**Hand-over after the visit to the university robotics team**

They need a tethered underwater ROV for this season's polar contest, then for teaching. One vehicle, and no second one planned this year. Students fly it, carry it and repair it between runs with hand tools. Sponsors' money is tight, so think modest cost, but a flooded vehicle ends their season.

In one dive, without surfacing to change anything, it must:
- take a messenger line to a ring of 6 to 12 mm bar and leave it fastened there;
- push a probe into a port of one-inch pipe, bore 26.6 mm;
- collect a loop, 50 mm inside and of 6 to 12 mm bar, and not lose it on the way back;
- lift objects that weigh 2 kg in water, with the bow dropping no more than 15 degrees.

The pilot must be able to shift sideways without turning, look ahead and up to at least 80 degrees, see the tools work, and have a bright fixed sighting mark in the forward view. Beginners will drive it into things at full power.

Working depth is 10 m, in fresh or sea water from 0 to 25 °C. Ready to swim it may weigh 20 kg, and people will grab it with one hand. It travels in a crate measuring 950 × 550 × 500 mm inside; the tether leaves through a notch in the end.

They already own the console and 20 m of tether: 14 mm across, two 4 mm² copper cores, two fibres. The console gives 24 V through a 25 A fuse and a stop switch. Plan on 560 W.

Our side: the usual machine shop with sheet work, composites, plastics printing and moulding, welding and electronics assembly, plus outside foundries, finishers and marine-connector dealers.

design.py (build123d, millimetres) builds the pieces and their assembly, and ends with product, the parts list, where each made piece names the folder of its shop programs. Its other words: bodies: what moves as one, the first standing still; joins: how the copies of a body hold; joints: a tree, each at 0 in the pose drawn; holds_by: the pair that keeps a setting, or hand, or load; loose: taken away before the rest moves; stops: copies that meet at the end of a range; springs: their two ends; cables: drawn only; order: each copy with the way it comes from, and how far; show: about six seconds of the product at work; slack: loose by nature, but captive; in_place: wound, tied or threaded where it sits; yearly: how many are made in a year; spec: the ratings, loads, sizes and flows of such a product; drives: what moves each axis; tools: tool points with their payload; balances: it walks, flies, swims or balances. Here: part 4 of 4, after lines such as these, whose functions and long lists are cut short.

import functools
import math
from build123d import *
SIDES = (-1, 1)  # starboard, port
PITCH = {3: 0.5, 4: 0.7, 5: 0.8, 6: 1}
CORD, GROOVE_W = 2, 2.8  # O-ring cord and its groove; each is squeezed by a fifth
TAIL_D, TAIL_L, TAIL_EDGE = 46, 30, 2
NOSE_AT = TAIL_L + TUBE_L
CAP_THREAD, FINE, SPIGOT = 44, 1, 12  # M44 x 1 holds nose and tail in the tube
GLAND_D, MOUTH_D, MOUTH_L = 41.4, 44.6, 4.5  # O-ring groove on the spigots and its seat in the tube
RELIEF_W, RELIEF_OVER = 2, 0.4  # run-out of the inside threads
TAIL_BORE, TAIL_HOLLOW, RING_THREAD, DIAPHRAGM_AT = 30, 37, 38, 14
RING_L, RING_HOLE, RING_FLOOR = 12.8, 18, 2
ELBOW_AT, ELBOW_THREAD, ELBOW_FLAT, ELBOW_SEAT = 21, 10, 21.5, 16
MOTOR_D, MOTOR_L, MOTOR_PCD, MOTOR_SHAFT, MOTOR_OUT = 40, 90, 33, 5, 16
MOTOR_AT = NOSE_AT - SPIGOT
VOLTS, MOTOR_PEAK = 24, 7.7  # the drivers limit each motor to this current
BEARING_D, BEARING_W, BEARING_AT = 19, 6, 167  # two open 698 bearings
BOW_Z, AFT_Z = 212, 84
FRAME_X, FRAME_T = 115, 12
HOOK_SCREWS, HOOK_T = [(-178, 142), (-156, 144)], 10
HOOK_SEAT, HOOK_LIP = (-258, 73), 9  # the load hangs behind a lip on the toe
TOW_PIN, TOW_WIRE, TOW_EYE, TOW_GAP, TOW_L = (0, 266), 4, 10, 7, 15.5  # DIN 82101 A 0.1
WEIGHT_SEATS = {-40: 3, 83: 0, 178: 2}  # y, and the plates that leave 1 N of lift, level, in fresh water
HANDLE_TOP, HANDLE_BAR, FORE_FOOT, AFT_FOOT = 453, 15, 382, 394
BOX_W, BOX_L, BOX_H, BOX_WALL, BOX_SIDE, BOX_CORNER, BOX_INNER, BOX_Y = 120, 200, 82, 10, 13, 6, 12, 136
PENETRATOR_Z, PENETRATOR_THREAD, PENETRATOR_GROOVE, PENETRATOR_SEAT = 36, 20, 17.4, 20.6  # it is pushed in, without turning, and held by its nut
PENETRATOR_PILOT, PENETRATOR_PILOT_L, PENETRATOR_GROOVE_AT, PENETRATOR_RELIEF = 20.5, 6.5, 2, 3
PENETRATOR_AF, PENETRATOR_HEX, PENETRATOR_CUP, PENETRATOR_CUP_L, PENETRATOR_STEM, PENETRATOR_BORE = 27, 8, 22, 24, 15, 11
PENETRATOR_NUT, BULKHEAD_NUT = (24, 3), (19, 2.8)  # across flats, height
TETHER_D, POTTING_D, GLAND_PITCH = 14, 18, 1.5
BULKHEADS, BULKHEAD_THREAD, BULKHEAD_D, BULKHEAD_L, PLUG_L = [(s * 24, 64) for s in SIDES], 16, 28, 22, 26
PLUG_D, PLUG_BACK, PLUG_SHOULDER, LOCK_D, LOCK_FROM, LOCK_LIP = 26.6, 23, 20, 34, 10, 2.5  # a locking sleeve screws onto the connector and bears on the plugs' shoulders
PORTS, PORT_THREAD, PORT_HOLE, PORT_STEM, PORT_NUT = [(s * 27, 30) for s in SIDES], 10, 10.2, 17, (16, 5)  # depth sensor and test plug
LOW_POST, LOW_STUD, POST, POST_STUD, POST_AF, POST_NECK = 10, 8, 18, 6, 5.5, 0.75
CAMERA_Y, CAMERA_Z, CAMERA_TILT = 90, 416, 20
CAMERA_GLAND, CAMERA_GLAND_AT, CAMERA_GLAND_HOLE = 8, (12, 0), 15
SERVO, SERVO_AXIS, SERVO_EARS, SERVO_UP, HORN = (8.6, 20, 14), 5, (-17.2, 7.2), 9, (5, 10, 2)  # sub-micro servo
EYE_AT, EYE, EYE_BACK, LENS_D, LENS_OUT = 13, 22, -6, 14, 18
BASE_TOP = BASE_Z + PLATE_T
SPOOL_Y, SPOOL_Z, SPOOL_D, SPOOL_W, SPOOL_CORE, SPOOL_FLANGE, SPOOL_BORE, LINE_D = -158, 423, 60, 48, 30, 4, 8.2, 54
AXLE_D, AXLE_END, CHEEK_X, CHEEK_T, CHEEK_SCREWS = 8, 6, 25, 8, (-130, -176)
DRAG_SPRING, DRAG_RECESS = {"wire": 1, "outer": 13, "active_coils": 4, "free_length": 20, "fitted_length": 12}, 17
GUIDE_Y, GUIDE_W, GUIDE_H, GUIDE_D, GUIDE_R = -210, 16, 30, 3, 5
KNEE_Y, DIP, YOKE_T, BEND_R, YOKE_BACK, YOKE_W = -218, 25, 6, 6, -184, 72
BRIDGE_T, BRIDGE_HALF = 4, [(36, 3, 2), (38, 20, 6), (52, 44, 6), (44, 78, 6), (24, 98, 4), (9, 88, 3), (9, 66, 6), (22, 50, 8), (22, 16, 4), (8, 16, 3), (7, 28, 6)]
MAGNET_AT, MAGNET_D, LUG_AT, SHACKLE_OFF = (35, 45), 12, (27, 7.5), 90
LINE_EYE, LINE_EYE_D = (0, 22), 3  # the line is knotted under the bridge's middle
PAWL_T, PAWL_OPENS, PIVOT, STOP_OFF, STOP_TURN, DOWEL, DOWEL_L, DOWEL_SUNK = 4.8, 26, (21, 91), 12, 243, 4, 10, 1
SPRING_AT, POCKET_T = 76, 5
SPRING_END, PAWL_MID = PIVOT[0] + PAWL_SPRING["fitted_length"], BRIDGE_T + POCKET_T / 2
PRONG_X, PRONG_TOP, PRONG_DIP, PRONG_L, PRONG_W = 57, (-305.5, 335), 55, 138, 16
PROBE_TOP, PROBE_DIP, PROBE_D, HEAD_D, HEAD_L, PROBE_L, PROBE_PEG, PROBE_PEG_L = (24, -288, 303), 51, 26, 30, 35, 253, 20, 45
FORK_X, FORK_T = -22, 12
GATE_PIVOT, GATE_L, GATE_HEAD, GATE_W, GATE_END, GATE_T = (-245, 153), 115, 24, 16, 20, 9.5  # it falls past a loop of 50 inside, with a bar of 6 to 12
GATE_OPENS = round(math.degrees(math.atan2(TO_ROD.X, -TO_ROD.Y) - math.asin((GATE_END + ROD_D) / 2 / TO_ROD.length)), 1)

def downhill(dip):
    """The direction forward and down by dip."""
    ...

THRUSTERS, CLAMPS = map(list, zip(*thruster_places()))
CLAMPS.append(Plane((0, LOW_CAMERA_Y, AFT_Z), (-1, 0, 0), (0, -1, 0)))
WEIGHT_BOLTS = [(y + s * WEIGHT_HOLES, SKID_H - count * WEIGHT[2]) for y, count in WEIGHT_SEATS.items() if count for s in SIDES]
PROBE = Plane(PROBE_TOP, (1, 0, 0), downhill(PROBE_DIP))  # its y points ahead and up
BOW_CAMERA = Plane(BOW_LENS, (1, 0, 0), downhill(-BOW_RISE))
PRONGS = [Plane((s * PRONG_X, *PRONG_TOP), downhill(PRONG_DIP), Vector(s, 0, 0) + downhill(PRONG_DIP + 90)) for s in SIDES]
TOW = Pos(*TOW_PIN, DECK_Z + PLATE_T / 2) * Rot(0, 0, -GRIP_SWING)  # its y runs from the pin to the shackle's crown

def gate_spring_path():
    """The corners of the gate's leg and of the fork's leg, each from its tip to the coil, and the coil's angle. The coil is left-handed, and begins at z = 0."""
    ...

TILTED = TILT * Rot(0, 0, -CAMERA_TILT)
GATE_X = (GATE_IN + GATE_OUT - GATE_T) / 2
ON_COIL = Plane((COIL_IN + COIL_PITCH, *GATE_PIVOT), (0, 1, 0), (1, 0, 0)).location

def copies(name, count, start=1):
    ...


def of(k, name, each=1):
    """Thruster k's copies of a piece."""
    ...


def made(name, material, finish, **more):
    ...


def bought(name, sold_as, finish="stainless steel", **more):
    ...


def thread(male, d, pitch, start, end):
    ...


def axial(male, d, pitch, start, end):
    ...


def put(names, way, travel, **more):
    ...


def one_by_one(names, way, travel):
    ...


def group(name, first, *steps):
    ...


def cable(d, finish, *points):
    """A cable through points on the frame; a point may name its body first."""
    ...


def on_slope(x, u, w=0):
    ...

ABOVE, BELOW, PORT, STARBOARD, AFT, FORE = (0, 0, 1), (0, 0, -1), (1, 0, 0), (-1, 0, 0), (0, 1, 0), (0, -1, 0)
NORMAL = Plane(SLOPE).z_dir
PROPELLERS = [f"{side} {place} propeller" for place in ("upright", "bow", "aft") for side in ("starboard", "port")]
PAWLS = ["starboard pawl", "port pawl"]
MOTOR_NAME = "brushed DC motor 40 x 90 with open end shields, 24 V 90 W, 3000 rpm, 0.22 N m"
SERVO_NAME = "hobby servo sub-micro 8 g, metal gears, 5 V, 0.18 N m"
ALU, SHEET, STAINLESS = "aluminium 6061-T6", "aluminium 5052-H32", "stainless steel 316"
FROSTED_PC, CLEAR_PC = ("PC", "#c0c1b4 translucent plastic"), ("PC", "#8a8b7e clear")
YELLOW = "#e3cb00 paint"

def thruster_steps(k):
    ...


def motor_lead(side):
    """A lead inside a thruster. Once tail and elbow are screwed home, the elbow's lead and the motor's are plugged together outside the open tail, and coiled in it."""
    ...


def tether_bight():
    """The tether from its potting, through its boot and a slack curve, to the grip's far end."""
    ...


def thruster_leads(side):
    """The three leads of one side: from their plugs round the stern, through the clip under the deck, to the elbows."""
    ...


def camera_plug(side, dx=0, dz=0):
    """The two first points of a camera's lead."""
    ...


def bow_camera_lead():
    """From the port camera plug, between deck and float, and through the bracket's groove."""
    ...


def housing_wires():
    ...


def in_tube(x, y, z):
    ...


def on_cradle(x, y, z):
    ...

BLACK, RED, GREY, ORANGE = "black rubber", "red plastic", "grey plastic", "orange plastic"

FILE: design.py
CABLES = [
    cable(TETHER_D, "#d9bd00 plastic", *tether_bight(), (126, 606, 110), (146, 632, 105), (174, 671, 116), (188, 706, 149), (180, 727, 194), (156, 726, 237), (128, 704, 272), (101, 671, 298),
          (76, 632, 319), (53, 591, 336), (29, 549, 351), (2, 508, 362), (-47, 449, 366), (-97, 408, 343), (-136, 387, 310), (-173, 376, 269), (-218, 370, 231), (-262, 371, 209), (-313, 373, 191)),
    *[lead for side in SIDES for lead in thruster_leads(side)],
    *housing_wires(),
    bow_camera_lead(),
    cable(5, BLACK, *camera_plug(1, -1, 1), (24, 322, 343), (44, 340, 310), (60, 316, 260), (78, 246, 244), (87, 200, 251), (89, 162, 256), (89, 138, 256), (72, 112, 240),
          (24, 100, 170), (2, 98, 112), (0, 80, AFT_Z + 0.5), (0, 74, AFT_Z)),
    cable(4.5, GREY, *camera_plug(-1), (-22, 304, 354), (-36, 298, 372), (-56, 256, 376), (-70, 200, 378), (-84, 146, 386), (-86, 114, 408), in_tube(12, 0, -70), in_tube(12, 0, -42)),
    *[cable(1, finish, in_tube(12, y + 1, -42), in_tube(12, y, -38), in_tube(9.5, y, -32.5), in_tube(SERVO[0] / 2, y, -30)) for y, finish in ((-1, ORANGE), (-2, RED), (-3, BLACK))],
    cable(1.5, GREY, in_tube(12, 1.5, -42), in_tube(12, 2, -30), in_tube(12, 2, -23), on_cradle(12, 0, -10), on_cradle(11, 0, 4), on_cradle(6, 0, 11.5), on_cradle(-1, 0, EYE_AT)),
    *[cable(1.8, finish, *[t.from_local_coords(p) for p in motor_lead(s)]) for t in THRUSTERS for s, finish in zip(SIDES, (RED, BLACK))],
    cable(2, "#e4e2dc plastic", (-2, SPOOL_Y - 17, SPOOL_Z + 22), (0, GUIDE_Y, BASE_TOP + 22), *[("shackle", on_slope(0, LINE_EYE[1] - back, w)) for back, w in ((3, 12), (0, BRIDGE_T + 1), (0, -1))]),
]

product = {
    "name": "Tethered student competition ROV",
    "yearly": 1,
    "balances": True,  # it swims, and its float rights it; on deck it stands on its skids
    "pieces": {
        **made("Side plate", *FROSTED_PC), **made("Deck", *FROSTED_PC), **made("Keel plate", *FROSTED_PC), **made("Handle", *FROSTED_PC), **made("Hook", *FROSTED_PC),
        **made("Cross rod", STAINLESS, "stainless steel"), **made("Trim weight", STAINLESS, "stainless steel"),
        **made("Thruster clamp", "acetal (POM)", "black plastic"), **made("Upright clamp", "PA12", "black plastic"),
        **made("Thruster tube", ALU, "polished aluminium", threads=[axial(False, CAP_THREAD, FINE, TAIL_L + MOUTH_L, TAIL_L + SPIGOT), axial(False, CAP_THREAD, FINE, NOSE_AT - MOUTH_L, MOTOR_AT)]),
        **made("Thruster tail", ALU, "polished aluminium", threads=[axial(True, CAP_THREAD, FINE, TAIL_L + GROOVE_W, TAIL_L + SPIGOT), axial(False, RING_THREAD, FINE, 0, DIAPHRAGM_AT - RELIEF_W)]),
        **made("Diaphragm ring", ALU, "aluminium", threads=[axial(True, RING_THREAD, FINE, 0, RING_L)]),
        **made("Thruster nose", ALU, "black anodised", threads=[axial(True, CAP_THREAD, FINE, MOTOR_AT, NOSE_AT - GROOVE_W)]),
        **made("Oil piston", "PA12", "black plastic"), **made("Oil spring", "stainless steel 304", "stainless steel"), **made("Propeller shaft", STAINLESS, "stainless steel"),
        **made("Duct", "PA12", "black plastic"), **made("Propeller", "PA12", "#26282a plastic"),
        **made("Float core", "foam", "#d9d2a8 plastic"), **made("Stern float", "foam", "#d9d2a8 plastic"),
        **made("Upper skin", "fabric", YELLOW), **made("Lower skin", "fabric", YELLOW),  # two layers of glass cloth, laid wet in epoxy on the core and drilled when hard
        **made("Float sleeve", "PVC", "grey plastic"), **made("Float insert", "PVC", "grey plastic"),
        **made("Housing", "PC", "clear"), **made("Lid", "PC", "clear"), **made("Tray", SHEET, "aluminium"),
        **made("Penetrator", "brass C360", "brass", threads=[axial(True, PENETRATOR_THREAD, GLAND_PITCH, -PENETRATOR_PILOT_L - PENETRATOR_RELIEF, -PENETRATOR_STEM)]),
        **made("Driver board", "FR4", "green plastic"), **made("Control board", "FR4", "green plastic"),
        **made("Camera tube", "acrylic", "clear"), **made("Servo cap", ALU, "aluminium"), **made("Bearing cap", ALU, "aluminium"), **made("Camera bracket", *CLEAR_PC),
        **made("Servo holder", "PA12", "white plastic"), **made("Camera cradle", "PA12", "white plastic"),
        **made("Strap", SHEET, "polished aluminium"), **made("Jaw yoke", SHEET, "aluminium"), **made("Jaw bridge", "stainless steel 430", "stainless steel"),
        **made("Starboard jaw", "acetal (POM)", "#f2f2f4 plastic"), **made("Port jaw", "acetal (POM)", "#f2f2f4 plastic"),
        **made("Pawl", "acetal (POM)", "#f2f2f4 plastic"), **made("Jaw spring", "stainless steel 304", "stainless steel"),
        **made("Tool base", "PC", "clear"), **made("Spool cheek", "PC", "clear"), **made("Spool", "PVC", "#4a4e52 plastic"), **made("Spool axle", STAINLESS, "stainless steel"),
        **made("Marker block", "foam", "#efc800 plastic"), **made("Wavy wire", "brass C260", "brass"), **made("Line guide", STAINLESS, "stainless steel"),
        **made("Drag spring", "stainless steel 304", "stainless steel"), **made("Gate spring", "stainless steel 304", "stainless steel"),
        **made("Guide block", "PA12", "#45494c plastic"), **made("Prong", *FROSTED_PC),
        **made("Probe", "PVC", "#e6e4da plastic"), **made("Probe bracket", "PA12", "#45494c plastic"),
        **made("Probe collar", *CLEAR_PC), **made("Probe arm", *FROSTED_PC), **made("Probe stay", *FROSTED_PC),
        **made("Fork", "HDPE", "black plastic"), **made("Fork shoe", "HDPE", "#d9b400 plastic"), **made("Gate", "acetal (POM)", "#c9ab00 plastic"),
        **bought("Motor", MOTOR_NAME, "zinc steel", material="steel", grams=410,
                 threads=[thread(False, 3, 0.5, (*tuple(p.position)[:2], MOTOR_AT), (*tuple(p.position)[:2], MOTOR_AT - 6)) for p in PolarLocations(MOTOR_PCD / 2, 4)]),
        **bought("Armature", MOTOR_NAME, "copper", material="steel", grams=190),
        **bought("Bearing inner ring", "BEARING 698"), **bought("Bearing outer ring", "BEARING 698"),
        **bought("Shaft seal", "rotary shaft seal 8 x 22 x 7, type A, nbr", "black rubber", material="rubber", grams=5.1),
        **bought("Diaphragm", "rolling diaphragm, fabric-reinforced NBR, bore 30, piston 25, flange 36", "black rubber", material="rubber NBR", grams=1.6),
        **bought("Fill screw", "self-sealing button screw M3 x 6 with O-ring under the head, A4", material="stainless steel", grams=0.6, threads=[axial(True, 3, 0.5, 0, -6)]),
        **bought("Shaft circlip", "shaft circlip DIN 471 8 x 0.8, groove 7.6 x 0.9, stainless", material="stainless spring steel", grams=0.24, flexible=True),
        **bought("Bore circlip", "bore circlip DIN 472 19 x 1, groove 20 x 1.1, stainless", material="stainless spring steel", grams=0.8, flexible=True),
        **bought("Thruster O-ring", "ORING 41x2", "black rubber"), **bought("Penetrator O-ring", "ORING 17x2", "black rubber"), **bought("Camera O-ring", "ORING 38x2", "black rubber"),
        **bought("Potting", "two-part polyurethane potting compound", "black rubber", material="polyurethane resin", grams=4),
        **bought("Lid seal", "O-ring 172 x 2.5, NBR", "black rubber", material="rubber NBR", grams=3.5),
        **bought("Cable elbow", "swivelling underwater elbow connector, 2 poles, 10 A, M10 x 1, with O-ring", "black rubber", material="brass in neoprene", grams=32,
                 threads=[thread(True, ELBOW_THREAD, FINE, (ELBOW_FLAT, 0, ELBOW_AT), (ELBOW_FLAT - 7, 0, ELBOW_AT))]),
        **bought("Motor screw", "self-sealing socket screw M3 x 25 with O-ring under the head, A4", material="stainless steel", grams=1.7, threads=[axial(True, 3, 0.5, -7, -25)]),
        **bought("Motor pin", "slotted spring pin ISO 8752 2 x 10, stainless", material="stainless spring steel", grams=0.15, flexible=True),
        **bought("Propeller pin", "slotted spring pin ISO 8752 3 x 16, stainless", material="stainless spring steel", grams=0.53, flexible=True),
        **bought("Propeller washer", "ISO7089 M6"), **bought("Propeller nut", "ISO7040 M6"),
        **bought("Low camera", "underwater colour camera 48 x 90 with 12 LEDs, 12 V 3 W", "aluminium", material="aluminium", grams=280),
        **bought("Bow camera", "potted miniature underwater colour camera 22 x 30, domed, field 110 degrees, 12 V 1.2 W", "black anodised", material="aluminium", grams=22),
        **bought("Bulkhead connector", "segmented underwater bulkhead connector, 3 sectors of 4 poles and 1 of 6, 10 A a pole, M16 x 1.5, with O-ring", "black plastic", material="brass", grams=75,
                 threads=[axial(True, BULKHEAD_THREAD, GLAND_PITCH, 0, -BOX_WALL - 4), axial(True, BULKHEAD_D, FINE, LOCK_FROM - 2, BULKHEAD_L)]),
        **bought("Plug", "moulded sector plug for a segmented underwater connector, 4 poles, 10 A a pole", "black plastic", material="brass in neoprene", grams=8),
        **bought("Camera plug", "moulded sector plug for a segmented underwater connector, 6 poles", "black plastic", material="brass in neoprene", grams=8),
        **bought("Locking sleeve", "locking sleeve M28 x 1 for a segmented underwater connector", "black plastic", material="acetal (POM)", grams=15,
                 threads=[axial(False, BULKHEAD_D, FINE, LOCK_FROM, BULKHEAD_L + 2)]),
        **bought("Depth sensor", "pressure transducer 0 to 5 bar, 5 V, M10 x 1", material="stainless steel", grams=30, threads=[axial(True, PORT_THREAD, FINE, 0, -PORT_STEM)]),
        **bought("Test plug", "vacuum test plug M10 x 1", material="stainless steel", grams=22, threads=[axial(True, PORT_THREAD, FINE, 0, -PORT_STEM)]),
        **bought("Compass pod", "potted compass and tilt sensor, 5 V 0.2 W, with a stem of 16 mm", "#8c8a84 plastic", material="PVC", grams=85),
        **bought("Multiplexer", "fibre multiplexer module, 3 video and 1 RS-232, 12 V 3 W", "#33373b plastic", material="aluminium", grams=45),
        **bought("Converter", "DC-DC converter 24 V to 12 V, 30 W, with input fuse", "aluminium", material="aluminium", grams=25),
        **bought("Lug block", "power distribution block, 2 studs M4, 48 V 60 A, with a tap behind a 2 A fuse", "black plastic", material="PA6-GF30", grams=22),
        **bought("Low post", "male-female hexagon standoff M3 x 10 + 8, 5.5 across flats, brass", "brass", material="brass", grams=2.3,
                 threads=[axial(True, 3, 0.5, -POST_NECK, -LOW_STUD), axial(False, 3, 0.5, LOW_POST, LOW_POST - POST_STUD)]),
        **bought("Post", "male-female hexagon standoff M3 x 18 + 6, 5.5 across flats, brass", "brass", material="brass", grams=4,
                 threads=[axial(True, 3, 0.5, -POST_NECK, -POST_STUD), axial(False, 3, 0.5, POST, POST - POST_STUD)]),
        **bought("Camera gland", "brass cable gland M8 x 1, cable 3 to 5 mm, IP68, with O-ring", "nickel", material="brass", grams=9, threads=[axial(True, CAMERA_GLAND, FINE, 0, -9)]),
        **bought("Servo", SERVO_NAME, "black plastic", material="PA6-GF30", grams=7.5), **bought("Servo horn", SERVO_NAME, "white plastic", material="acetal (POM)", grams=0.5),
        **bought("Camera", "board camera 22 x 22, quarter-inch colour sensor, 3.6 mm lens, 5 V 0.6 W", "black plastic", material="FR4", grams=9),
        **bought("Wound line", "braided messenger line 2 mm, 18 m", "#e4e2dc plastic", material="cord", grams=45),
        **bought("Line post", "round spacer M4 x 25, bore 4.3, outside 8, stainless", material="stainless steel", grams=7),
        **bought("Rod washer", "large washer ISO7093 M4, 12 x 1, stainless", material="stainless steel", grams=0.8),
        **bought("Jaw washer", "large washer ISO7093 M3, 9 x 0.8, stainless", material="stainless steel", grams=0.35),
        **bought("Gate spacer", "round spacer M4 x 10, bore 4.3, outside 8, stainless", material="stainless steel", grams=2.8),
        **bought("Gate sleeve", "round spacer M4 x 12, bore 4.3, outside 8, stainless", material="stainless steel", grams=3.4),
        **bought("Drag washer", "NYLON M8", "white plastic"), **bought("Clamp insert", "INSERT M4x8", "brass"),
        **bought("Gate washer", "large washer ISO7093 M4, 12 x 1, stainless", material="stainless steel", grams=0.8),
        **bought("Cable tie", "cable tie 3.6 x 250, for bundles up to 65, nylon, natural", "#b4b6a0 plastic", material="pa6", grams=1, flexible=True),
        **bought("Cable clip", "nylon P-clip 15 mm, 12 wide, M5, black", "black plastic", material="pa6", grams=1.57),
        **bought("Block insert", "INSERT M4x8", "brass"), **bought("Floor insert", "INSERT M3x4", "brass"), **bought("Port nut", "ISO4035 M10x1"),
        **bought("Lid insert", "INSERT M4x8", "brass"), **bought("Middle insert", "INSERT M3x6", "brass"),
        **bought("Port O-ring", "ORING 11x2", "black rubber"), **bought("Pod O-ring", "ORING 12.5x2", "black rubber"),
        **bought("Penetrator nut", "thin panel nut M20x1.5, hexagon 24, 3 thick, brass", "nickel", material="brass", grams=5.3, threads=[axial(False, PENETRATOR_THREAD, GLAND_PITCH, 0, PENETRATOR_NUT[1])]),
        **bought("Bulkhead nut", "thin panel nut M16x1.5, hexagon 19, 2.8 thick, brass", "nickel", material="brass", grams=3.1, threads=[axial(False, BULKHEAD_THREAD, GLAND_PITCH, 0, BULKHEAD_NUT[1])]),
        **bought("Tether grip", "stainless mesh cable grip for 12 to 15 mm, single eye on a stranded bail of 300", material="stainless steel", grams=38),
        **bought("Tether boot", "moulded polyurethane bend restrictor for a cable of 14 on a spigot of 22", "black rubber", material="TPU", grams=32),
        **bought("Tow shackle", "D-shackle DIN 82101 A 0.1, A4: bow", material="stainless steel", grams=8, threads=[axial(False, 5, PITCH[5], -TOW_GAP / 2, -TOW_GAP / 2 - TOW_WIRE)]),
        **bought("Tow pin", "D-shackle DIN 82101 A 0.1, A4: screw pin M5", material="stainless steel", grams=4, threads=[axial(True, 5, PITCH[5], -TOW_GAP / 2, -TOW_GAP / 2 - TOW_WIRE)]),
        **bought("Magnet", "MAGNET 12x6", "nickel"),
        **{name: {"bought": size, "finish": "stainless steel"} for name, size in {
            "Rod screw": "ISO7380 M4x22", "Deck screw": "ISO7380 M4x18", "Keel screw": "ISO7380 M4x18", "Foot screw": "ISO7380 M4x16", "Clip screw": "ISO7380 M5x16", "Clip nut": "ISO7040 M5", "Pinch screw": "ISO4762 M4x20",
            "Clamp screw": "ISO7380 M4x14", "Weight screw": "ISO7380 M5x35", "Weight washer": "ISO7089 M5", "Weight nut": "ISO7040 M5", "Leaf screw": "ISO7380 M5x30", "Leaf washer": "ISO7089 M5",
            "Duct screw": "ISO4762 M3x12", "Fore tie rod": "ROD M5x135", "Aft tie rod": "ROD M5x170", "Tie washer": "ISO7089 M5", "Tie nut": "ISO7040 M5",
            "Housing screw": "ISO7380 M4x18", "Lid screw": "ISO7380 M4x20", "Pod screw": "ISO7380 M3x10", "Board screw": "ISO7380 M3x6", "Unit screw": "ISO7380 M3x6",
            "Cap screw": "ISO7380 M3x12", "Bracket screw": "ISO4762 M3x14", "Holder screw": "ISO4762 M3x8", "Small screw": "TAPPING 2.2x6.5", "Base screw": "ISO7380 M5x25",
            "Cheek screw": "ISO7380 M4x18", "Lug screw": "ISO4762 M4x6", "Jaw screw": "ISO7380 M3x12", "Block screw": "ISO10642 M4x25", "Block washer": "ISO7089 M4", "Block nut": "ISO10511 M4",
            "Middle screw": "ISO7380 M3x18", "Gate pivot": "ISO7380 M4x45", "Gate nut": "ISO10511 M4", "Stop screw": "ISO7380 M4x22",
            "Lid washer": "ISO7089 M4", "Middle washer": "ISO7089 M3", "Yoke screw": "ISO10642 M5x20", "Post screw": "ISO7380 M4x35", "Saddle screw": "ISO4762 M5x35", "Pawl pin": "ISO2338 4x10",
            "Prong screw": "ISO7380 M4x18", "Stay screw": "ISO7380 M4x20", "Probe screw": "ISO7380 M5x45", "Hook screw": "ISO7380 M5x20", "Fork set screw": "ISO4026 M4x8", "Shoe screw": "ISO7380 M4x20"}.items()},
    },
    "bodies": {
        "frame": ["Deck-1"],
        **{body: [c for name, each in (("Armature", 1), ("Motor pin", 1), ("Propeller shaft", 1), ("Bearing inner ring", 2), ("Shaft circlip", 1), ("Propeller pin", 1), ("Propeller", 1),
                                       ("Propeller washer", 1), ("Propeller nut", 1)) for c in of(k, name, each)] for k, body in enumerate(PROPELLERS)},
        "camera": ["Servo horn-1", "Camera cradle-1", "Camera-1", "Small screw-3", "Small screw-4"],
        "spool": ["Spool-1", "Wound line-1", "Drag washer-2"],
        "shackle": ["Jaw bridge-1", "Starboard jaw-1", "Port jaw-1", *copies("Jaw spring", 2), *[c for name in ("Pawl pin", "Jaw washer", "Jaw screw") for c in copies(name, 4)]],
        **{body: [pawl] for body, pawl in zip(PAWLS, copies("Pawl", 2))},
        "gate": ["Gate-1"],
        "tow": ["Tow shackle-1", "Tow pin-1", "Tether grip-1"],
    },
    # Screws in metal take medium thread-locker, except next to polycarbonate, which it cracks: there they have a nylon patch. Through-bolts have nylon-insert nuts.
    # Nose and tail are screwed home with a strap wrench, on thread-locker.
    "joins": [
        *[[a, b, how] for k in range(6) for first, each, second, how in (
            ("Motor pin", 1, "Armature", "press"), ("Propeller pin", 1, "Propeller shaft", "press"), ("Bearing inner ring", 2, "Propeller shaft", "press"),
            ("Shaft seal", 1, "Thruster nose", "press"), ("Shaft circlip", 1, "Propeller shaft", "snap"), ("Bore circlip", 1, "Thruster nose", "snap"))
          for a in of(k, first, each) for b in of(k, second)],
        *[[a, b, "clamp"] for a, b in zip(copies("Upright clamp", 2) + copies("Thruster clamp", 5), [*copies("Thruster tube", 6), "Low camera-1"])],
        *[[c, f"Upright clamp-{k + 1}", "press"] for k in range(2) for c in of(k, "Clamp insert", 3)],
        *[[a, b, "tie"] for a, b in zip(copies("Cable tie", 4), copies("Thruster tube", 4, 3))],
        ["Stern float-1", "Deck-1", "glue"], ["Tether boot-1", "Penetrator-1", "glue"], ["Tether grip-1", "Tow shackle-1", "linked"],
        *[[c, "Float core-1", "glue"] for c in ["Upper skin-1", "Lower skin-1", *copies("Float sleeve", 4), *copies("Float insert", 4)]],
        *[[c, "Jaw bridge-1", "press"] for c in copies("Pawl pin", 4)],
        *[[c, "Guide block-1", "press"] for c in copies("Block insert", 4)],  # inserts are knurled, and melted in
        *[[c, "Housing-1", "press"] for c in copies("Floor insert", 4) + copies("Lid insert", 4) + copies("Middle insert", 2)],
        ["Potting-1", "Penetrator-1", "glue"], ["Wound line-1", "Spool-1", "linked"], ["Marker block-1", "Tool base-1", "glue"], ["Wavy wire-1", "Marker block-1", "glue"], ["Line guide-1", "Tool base-1", "glue"],
        *[[c, "Jaw yoke-1", "glue"] for c in copies("Magnet", 2)], ["Probe stay-1", "Probe arm-1", "glue"], ["Probe collar-1", "Probe arm-1", "glue"], ["Bow camera-1", "Probe bracket-1", "glue"],
    ],
    "joints": [
        *[{"name": body, "type": "hinge", "on": "frame", "moves": body, "at": list(t.from_local_coords((0, 0, BEARING_AT + BEARING_W))), "axis": list(t.z_dir)} for body, t in zip(PROPELLERS, THRUSTERS)],
        {"name": "camera tilt", "type": "hinge", "on": "frame", "moves": "camera", "at": [0, CAMERA_Y, CAMERA_Z], "axis": [-1, 0, 0], "range": [-45 - CAMERA_TILT, 90 - CAMERA_TILT]},
        {"name": "spool", "type": "hinge", "on": "frame", "moves": "spool", "at": [0, SPOOL_Y, SPOOL_Z], "axis": [1, 0, 0], "holds_by": ["Drag washer-1", "Spool-1"]},
        {"name": "shackle", "type": "slide", "on": "frame", "moves": "shackle", "at": list(on_slope(0, LUG_AT[1])), "axis": list(downhill(DIP)), "range": [0, SHACKLE_OFF], "loose": True,
         "holds_by": ["Magnet-1", "Jaw bridge-1"]},  # once off the yoke it stays on the ring, as far away as the line is long
        *[{"name": body, "type": "hinge", "on": "shackle", "moves": body, "at": list(on_slope(s * PIVOT[0], PIVOT[1], PAWL_MID)), "axis": list(NORMAL * -s), "range": [0, PAWL_OPENS]}
          for body, s in zip(PAWLS, SIDES)],
        {"name": "gate", "type": "hinge", "on": "frame", "moves": "gate", "at": [GATE_X + GATE_T / 2, *GATE_PIVOT], "axis": [1, 0, 0], "range": [0, GATE_OPENS]},
        {"name": "tow", "type": "hinge", "on": "frame", "moves": "tow", "at": list(TOW.position), "axis": [0, 0, 1], "slack": True},
    ],
    "stops": [
        *[{"joint": body, "at": angle, "between": [f"Pawl-{k}", f"Pawl pin-{2 * k}"]} for k, body in enumerate(PAWLS, 1) for angle in (0, PAWL_OPENS)],
        {"joint": "gate", "at": 0, "between": ["Gate-1", "Gate spacer-2"]}, {"joint": "gate", "at": GATE_OPENS, "between": ["Gate-1", "Cross rod-3"]},
    ],
    "springs": [
        *[{"copy": spring, "from": [body, list(on_slope(s * PIVOT[0], SPRING_AT, PAWL_MID))], "to": ["shackle", list(on_slope(s * SPRING_END, SPRING_AT, PAWL_MID))]}
          for spring, body, s in zip(copies("Jaw spring", 2), PAWLS, SIDES)],
        {"copy": "Gate spring-1", **{end: [body, list((ON_COIL * Pos(leg[0])).position)] for end, body, leg in zip(("from", "to"), ("gate", "frame"), gate_spring_path())}},
        {"copy": "Drag spring-1", "from": ["frame", [CHEEK_X, SPOOL_Y, SPOOL_Z]], "to": ["spool", [CHEEK_X - DRAG_SPRING["fitted_length"], SPOOL_Y, SPOOL_Z]]},
    ],
    "drives": [
        *[{"joint": body, "by": of(k, "Motor") + of(k, "Armature"), "rated": 0.22, "peak": 0.45, "speed": 18000, "brake": False} for k, body in enumerate(PROPELLERS)],
        {"joint": "camera tilt", "by": ["Servo-1", "Servo horn-1"], "rated": 0.06, "peak": 0.18, "speed": 600, "brake": False},
    ],
    # The float rights 10 N m x sin of the tilt. The bow pair lies 128 above the aft pair: run against each other under the compass pod's tilt signal, they add 3 N m of pitch.
    # So 2 kg hang the bow down 9 degrees on the hook and 6 on the fork, and the probe's tip stays above the skids.
    "tools": [{"on": "Fork-1", "at": [FORK_X + FORK_T / 2, -220, 49], "payload_kg": 2},
              {"on": "Hook-1", "at": [-FRAME_X - FRAME_T / 2 - HOOK_T / 2, *HOOK_SEAT], "payload_kg": 2},
              {"on": "Probe-1", "at": list(PROBE.from_local_coords((0, 0, HEAD_L + PROBE_L))), "payload_kg": 0.5}],
    # Supply: 24 V, 25 A from the surface through the tether's two cores of 4 mm2; a slow 25 A fuse and the latching stop switch are in the console, and cut all drives.
    # 20 m of tether lose 2.3 V with the four level thrusters at full; they then turn 2750 rpm.
    # 24 V rail, at the lug block (60 A): two driver boards (11.3 A each, 23.1 A peak, by 4 mm2 wires and 30 A plugs) and, behind the block's 2 A fuse, the converter (0.7 A).
    # 12 V rail, 2.5 A from the converter: multiplexer and control board, 1.4 A with all that hangs on them. Two 5 V rails of 1 A on the control board: logic, compass and depth sensor; servo and tilt camera.
    # The low and the bow camera take 4.2 W from a short-proof 12 V converter of 6 W on the control board, which the pilot can switch off: a fault outside leaves the rail standing.
    # Starboard motors: lower driver board, starboard bulkhead, plugs 1 to 3. Port motors: upper driver board, port bulkhead, plugs 4 to 6. No brakes or encoders.
    # A motor takes 3.75 A, and its driver chops at 7.7 A. The control board reads each bridge's current, ramps the commands and keeps the sum under 24 A;
    # it stops a motor that takes over 4.5 A, or is chopped, for two seconds, and tells the pilot.
    # A bridge loses 0.5 W. With 9 W in the housing its air is 22 K warmer than the water, and the boards 10 K more.
    # Tilt servo and camera: control board and multiplexer, through the starboard bulkhead's camera plug. Low and bow camera: the port bulkhead's camera plug.
    # Commands and video: two fibres in the tether to the multiplexer, RS-232 to the control board, a ribbon to each driver board; its watchdog stops the motors.
    # The six sockets on the control board's aft edge differ in series or pin count, so that no lead fits another's.
    "cables": CABLES,
    "order": [
        *[group(f"upright clamp {k + 1}", f"Upright clamp-{k + 1}", put(f"Clamp insert-{3 * k + 1}", c.x_dir, 10), put(copies("Clamp insert", 2, 3 * k + 2), ABOVE, 10)) for k, c in enumerate(CLAMPS[:2])],
        *[step for k in range(6) for step in thruster_steps(k)],
        group("low camera", "Low camera-1", put("Thruster clamp-5", AFT, 50), put("Pinch screw-5", PORT, 25)),
        group("fork", "Fork-1", put(copies("Cross rod", 3), PORT, 130), put("Fork set screw-1", BELOW, 14), put("Fork set screw-2", ABOVE, 16), put("Fork shoe-1", STARBOARD, 10),
              put(copies("Shoe screw", 2), STARBOARD, 25), put("Gate sleeve-1", STARBOARD, 14), put(["Gate washer-2", "Gate washer-5"], STARBOARD, 10), put(copies("Gate spacer", 2), STARBOARD, 10),
              put("Stop screw-1", STARBOARD, 25), put("Gate-1", STARBOARD, 12), put("Gate washer-1", STARBOARD, 10), put("Gate pivot-1", STARBOARD, 48),
              *one_by_one(["Gate washer-3", "Gate spacer-3", "Gate spring-1", "Gate washer-4", "Gate nut-1"], PORT, 26)),
        group("tray", "Tray-1", put(["Multiplexer-1", "Converter-1", "Lug block-1"], ABOVE, 10), put(copies("Unit screw", 6), ABOVE, 20)),
        group("penetrator", "Penetrator-1", {"put": ["Potting-1"], "in_place": "poured"}, put("Tether boot-1", AFT, 26), put("Penetrator O-ring-1", FORE, 14)),
        *[group(name.lower(), f"{name}-1", put(f"Port O-ring-{k}", FORE, 20)) for k, name in enumerate(("Depth sensor", "Test plug"), 1)],
        group("compass pod", "Compass pod-1", put("Pod O-ring-1", BELOW, 10)),

        group("lid", "Lid-1", put("@compass pod", ABOVE, 16), put(copies("Pod screw", 2), ABOVE, 25)),  # the compass is plugged in before the lid goes on
        group("housing", "Housing-1", put(copies("Floor insert", 4), ABOVE, 80), put(copies("Lid insert", 4) + copies("Middle insert", 2), ABOVE, 12),
              put("@tray", ABOVE, 80), put("@penetrator", AFT, 16), put(copies("Bulkhead connector", 2), AFT, 18),
              *one_by_one(["@depth sensor", "@test plug"], AFT, 20), *[{"put": nuts, "path": [[0, -10, 0], [0, 0, 70]]} for nuts in (copies("Port nut", 2), ["Penetrator nut-1"], copies("Bulkhead nut", 2))],
              put(copies("Low post", 4), ABOVE, 80), put("Driver board-1", ABOVE, 70),
              put(copies("Post", 4), ABOVE, 70), put("Driver board-2", ABOVE, 50), put(copies("Post", 4, 5), ABOVE, 50), put("Control board-1", ABOVE, 25),
              put(copies("Board screw", 4), ABOVE, 25), put("Lid seal-1", ABOVE, 10), put("@lid", ABOVE, 10),
              put(copies("Lid washer", 4) + copies("Middle washer", 2), ABOVE, 20), put(copies("Lid screw", 4) + copies("Middle screw", 2), ABOVE, 30)),
        group("tow", "Tow shackle-1", {"put": ["Tether grip-1"], "in_place": "threaded"}),
        group("deck", "Deck-1", put("@housing", ABOVE, 20), put(copies("Housing screw", 4), BELOW, 22), put(copies("Clip screw", 2), ABOVE, 20),
              put(copies("Cable clip", 2), BELOW, 14), put(copies("Clip nut", 2), BELOW, 20),
              put("Stern float-1", BELOW, 10), put("@tow", Plane(TOW).y_dir, 20), put("Tow pin-1", BELOW, 16),
              put("@thruster 1", STARBOARD, 80), put("@thruster 2", PORT, 80), put(copies("Clamp screw", 4, 3), ABOVE, 16),
              put("@thruster 3", BELOW, 130), put("@thruster 4", BELOW, 130), put(copies("Deck screw", 4), ABOVE, 22)),
        group("probe bracket", "Probe bracket-1", put("Bow camera-1", BOW_CAMERA.z_dir, 25)),
        group("float", "Float core-1", put("Upper skin-1", ABOVE, 60), put("Lower skin-1", BELOW, 50), put(copies("Float sleeve", 4), ABOVE, 105), put(copies("Float insert", 4), ABOVE, 105),
              put("@probe bracket", BELOW, 40), put(copies("Leaf washer", 4), BELOW, 10), put(copies("Leaf screw", 4), BELOW, 32)),
        group("cradle", "Camera cradle-1", put("Camera-1", Plane(TILTED).x_dir, 40), put(copies("Small screw", 2, 3), Plane(TILTED).x_dir, 35)),
        group("tilt camera", "Servo cap-1", put("Camera O-ring-1", PORT, 12), put("Camera gland-1", STARBOARD, 12), put("Servo holder-1", PORT, 10), put(copies("Holder screw", 2), PORT, 22),
              put(["Servo-1", "Servo horn-1"], PORT, 18), put(copies("Small screw", 2), PORT, 16), put("@cradle", PORT, 10), put("Camera tube-1", PORT, 100),
              put("Camera O-ring-2", PORT, 12), put("Bearing cap-1", PORT, 14), put("Camera bracket-1", STARBOARD, 20), put("Camera bracket-2", PORT, 10),
              put(copies("Cap screw", 2), STARBOARD, 15), put(copies("Cap screw", 2, 3), PORT, 15)),
        group("probe holder", "Probe arm-1", put("Probe collar-1", PROBE.y_dir, 20), put("Probe stay-1", -PROBE.z_dir, 30), put(copies("Saddle screw", 2), -PROBE.y_dir, 50)),
        group("guide block", "Guide block-1", *[put(copies("Block insert", 2, 2 * k + 1), p.z_dir, 10) for k, p in enumerate(PRONGS)]),
        group("yoke", "Jaw yoke-1", put(copies("Magnet", 2) + copies("Lug screw", 2), NORMAL, 10), put("@guide block", -NORMAL, 10), put(copies("Block screw", 4), NORMAL, 28),
              put(copies("Block washer", 4), -NORMAL, 8), put(copies("Block nut", 4), -NORMAL, 8),
              *[step for k, p in enumerate(PRONGS) for step in (put(f"Prong-{k + 1}", p.z_dir, 25), put(copies("Prong screw", 2, 2 * k + 1), p.z_dir, 20))]),
        group("shackle", "Jaw bridge-1", put(copies("Pawl pin", 4), NORMAL, 12), put(copies("Pawl", 2), NORMAL, 10), put(copies("Jaw spring", 2), NORMAL, 10),
              put(["Starboard jaw-1", "Port jaw-1"], NORMAL, 10), put(copies("Jaw washer", 4), NORMAL, 14), put(copies("Jaw screw", 4), NORMAL, 16)),
        group("reel", "Spool cheek-1", put("Spool axle-1", PORT, 12), put("Drag washer-1", PORT, 60), put("Spool-1", PORT, 60), {"put": ["Wound line-1"], "in_place": "wound"},
              *one_by_one(["Drag washer-2", "Drag spring-1", "Spool cheek-2"], PORT, 24)),
        group("line tool", "Tool base-1", put("@reel", ABOVE, 10), put("Strap-1", BELOW, 10), put(copies("Cheek screw", 4), BELOW, 22), put("Marker block-1", ABOVE, 45),
              put("Wavy wire-1", AFT, 28), put("Line guide-1", ABOVE, 10)),
        {"put": ["Keel plate-1"]},
        put("@thruster 5", ABOVE, 130), put("@thruster 6", ABOVE, 130), put("@low camera", ABOVE, 130), put(copies("Foot screw", 6), BELOW, 22),
        put("Side plate-1", -THRUSTERS[4].z_dir, 220), put(copies("Keel screw", 2), ABOVE, 22),
        put(copies("Rod washer", 4), PORT, 10), put(["@fork", "Cross rod-4"], PORT, 20), put(copies("Rod washer", 4, 5), STARBOARD, 10), put(copies("Rod screw", 4), STARBOARD, 26),
        put(copies("Rod washer", 4, 9), PORT, 10), put("Side plate-2", -THRUSTERS[5].z_dir, 220), put(copies("Keel screw", 2, 3), ABOVE, 22),
        put(copies("Rod washer", 4, 13), PORT, 10), put(copies("Rod screw", 4, 5), PORT, 26),
        put("@deck", ABOVE, 170), put(copies("Deck screw", 6, 5), ABOVE, 22),
        *one_by_one(copies("Plug", 6) + copies("Camera plug", 2), AFT, 12), put(copies("Locking sleeve", 2), AFT, 42),
        put("@float", ABOVE, 120), put(copies("Aft tie rod", 2), ABOVE, 130), put(copies("Handle", 2), ABOVE, 40),
        put("@yoke", ABOVE, 20), put(copies("Yoke screw", 2), ABOVE, 24), put("@line tool", ABOVE, 30), put(copies("Base screw", 2), ABOVE, 28),
        put("Line post-1", ABOVE, 40), put("Post screw-1", ABOVE, 40), put(copies("Fore tie rod", 2), ABOVE, 140),
        *[{"put": copies(name, 2, 5), "path": [[0, 0, -11], [0, -40, 0]]} for name in ("Tie washer", "Tie nut")],
        put(copies("Tie washer", 2, 7), BELOW, 14), put(copies("Tie nut", 2, 7), BELOW, 14), put(copies("Tie washer", 4), ABOVE, 16), put(copies("Tie nut", 4), ABOVE, 16),
        put("@tilt camera", ABOVE, 20), put(copies("Bracket screw", 4), ABOVE, 18),
        {"put": copies("Cable tie", 4), "in_place": "tied"},
        put("Hook-1", STARBOARD, 10), put(copies("Hook screw", 2), STARBOARD, 24), put("@shackle", NORMAL, 15),
        put("@probe holder", PROBE.z_dir, 50), put("Stay screw-1", PORT, 24), put("Probe-1", PROBE.z_dir, 60), put("Probe screw-1", PORT, 48),
        *one_by_one(copies("Trim weight", sum(WEIGHT_SEATS.values())), BELOW, 6), put(copies("Weight screw", len(WEIGHT_BOLTS)), BELOW, 36),
        *[{"put": [f"{name}-{k}"], "path": [[0, 0, 24], [0, math.copysign(120, y), 0]]} for name in ("Weight washer", "Weight nut") for k, (y, _) in enumerate(WEIGHT_BOLTS, 1)],
    ],
    "show": [
        {"move": {PROPELLERS[0]: -1080, PROPELLERS[1]: -1080, "camera tilt": -60}, "seconds": 1.5, "steady": True},
        {"move": {**{body: 1440 for body in PROPELLERS[2:4]}, **{body: -1440 for body in PROPELLERS[4:]}, "camera tilt": -30}, "seconds": 1.5, "steady": True},
        {"move": {**{body: PAWL_OPENS for body in PAWLS}, "gate": GATE_OPENS}, "seconds": 0.7},
        {"move": {**{body: 0 for body in PAWLS}, "gate": 0}, "seconds": 0.4},
        {"move": {**dict.fromkeys(PROPELLERS[:2], 0), **dict.fromkeys(PROPELLERS[2:4], 720), **dict.fromkeys(PROPELLERS[4:], -2160)}, "seconds": 0.8, "steady": True},
        {"move": {**{body: 0 for body in PROPELLERS}, "shackle": SHACKLE_OFF, "spool": 190, "camera tilt": 50}, "seconds": 2, "steady": True},
    ],
    "spec": {"grams": 14400, "volts": VOLTS, "watts": 560, "ip": 68,
             "loads": [{"on": "Handle-1", "newtons": 165, "way": list(ABOVE), "at": [-FRAME_X, 0, HANDLE_TOP - HANDLE_BAR]},  # carried by one handle
                       {"on": "Probe-1", "newtons": 70, "way": list(AFT), "at": list(PROBE.from_local_coords((0, 0, HEAD_L + PROBE_L)))},  # full thrust against a wall
                       {"on": "Prong-1", "newtons": 70, "way": list(AFT), "at": list(PRONGS[0].from_local_coords((PRONG_L, 0, 0)))}]},  # and with one prong against the target
}
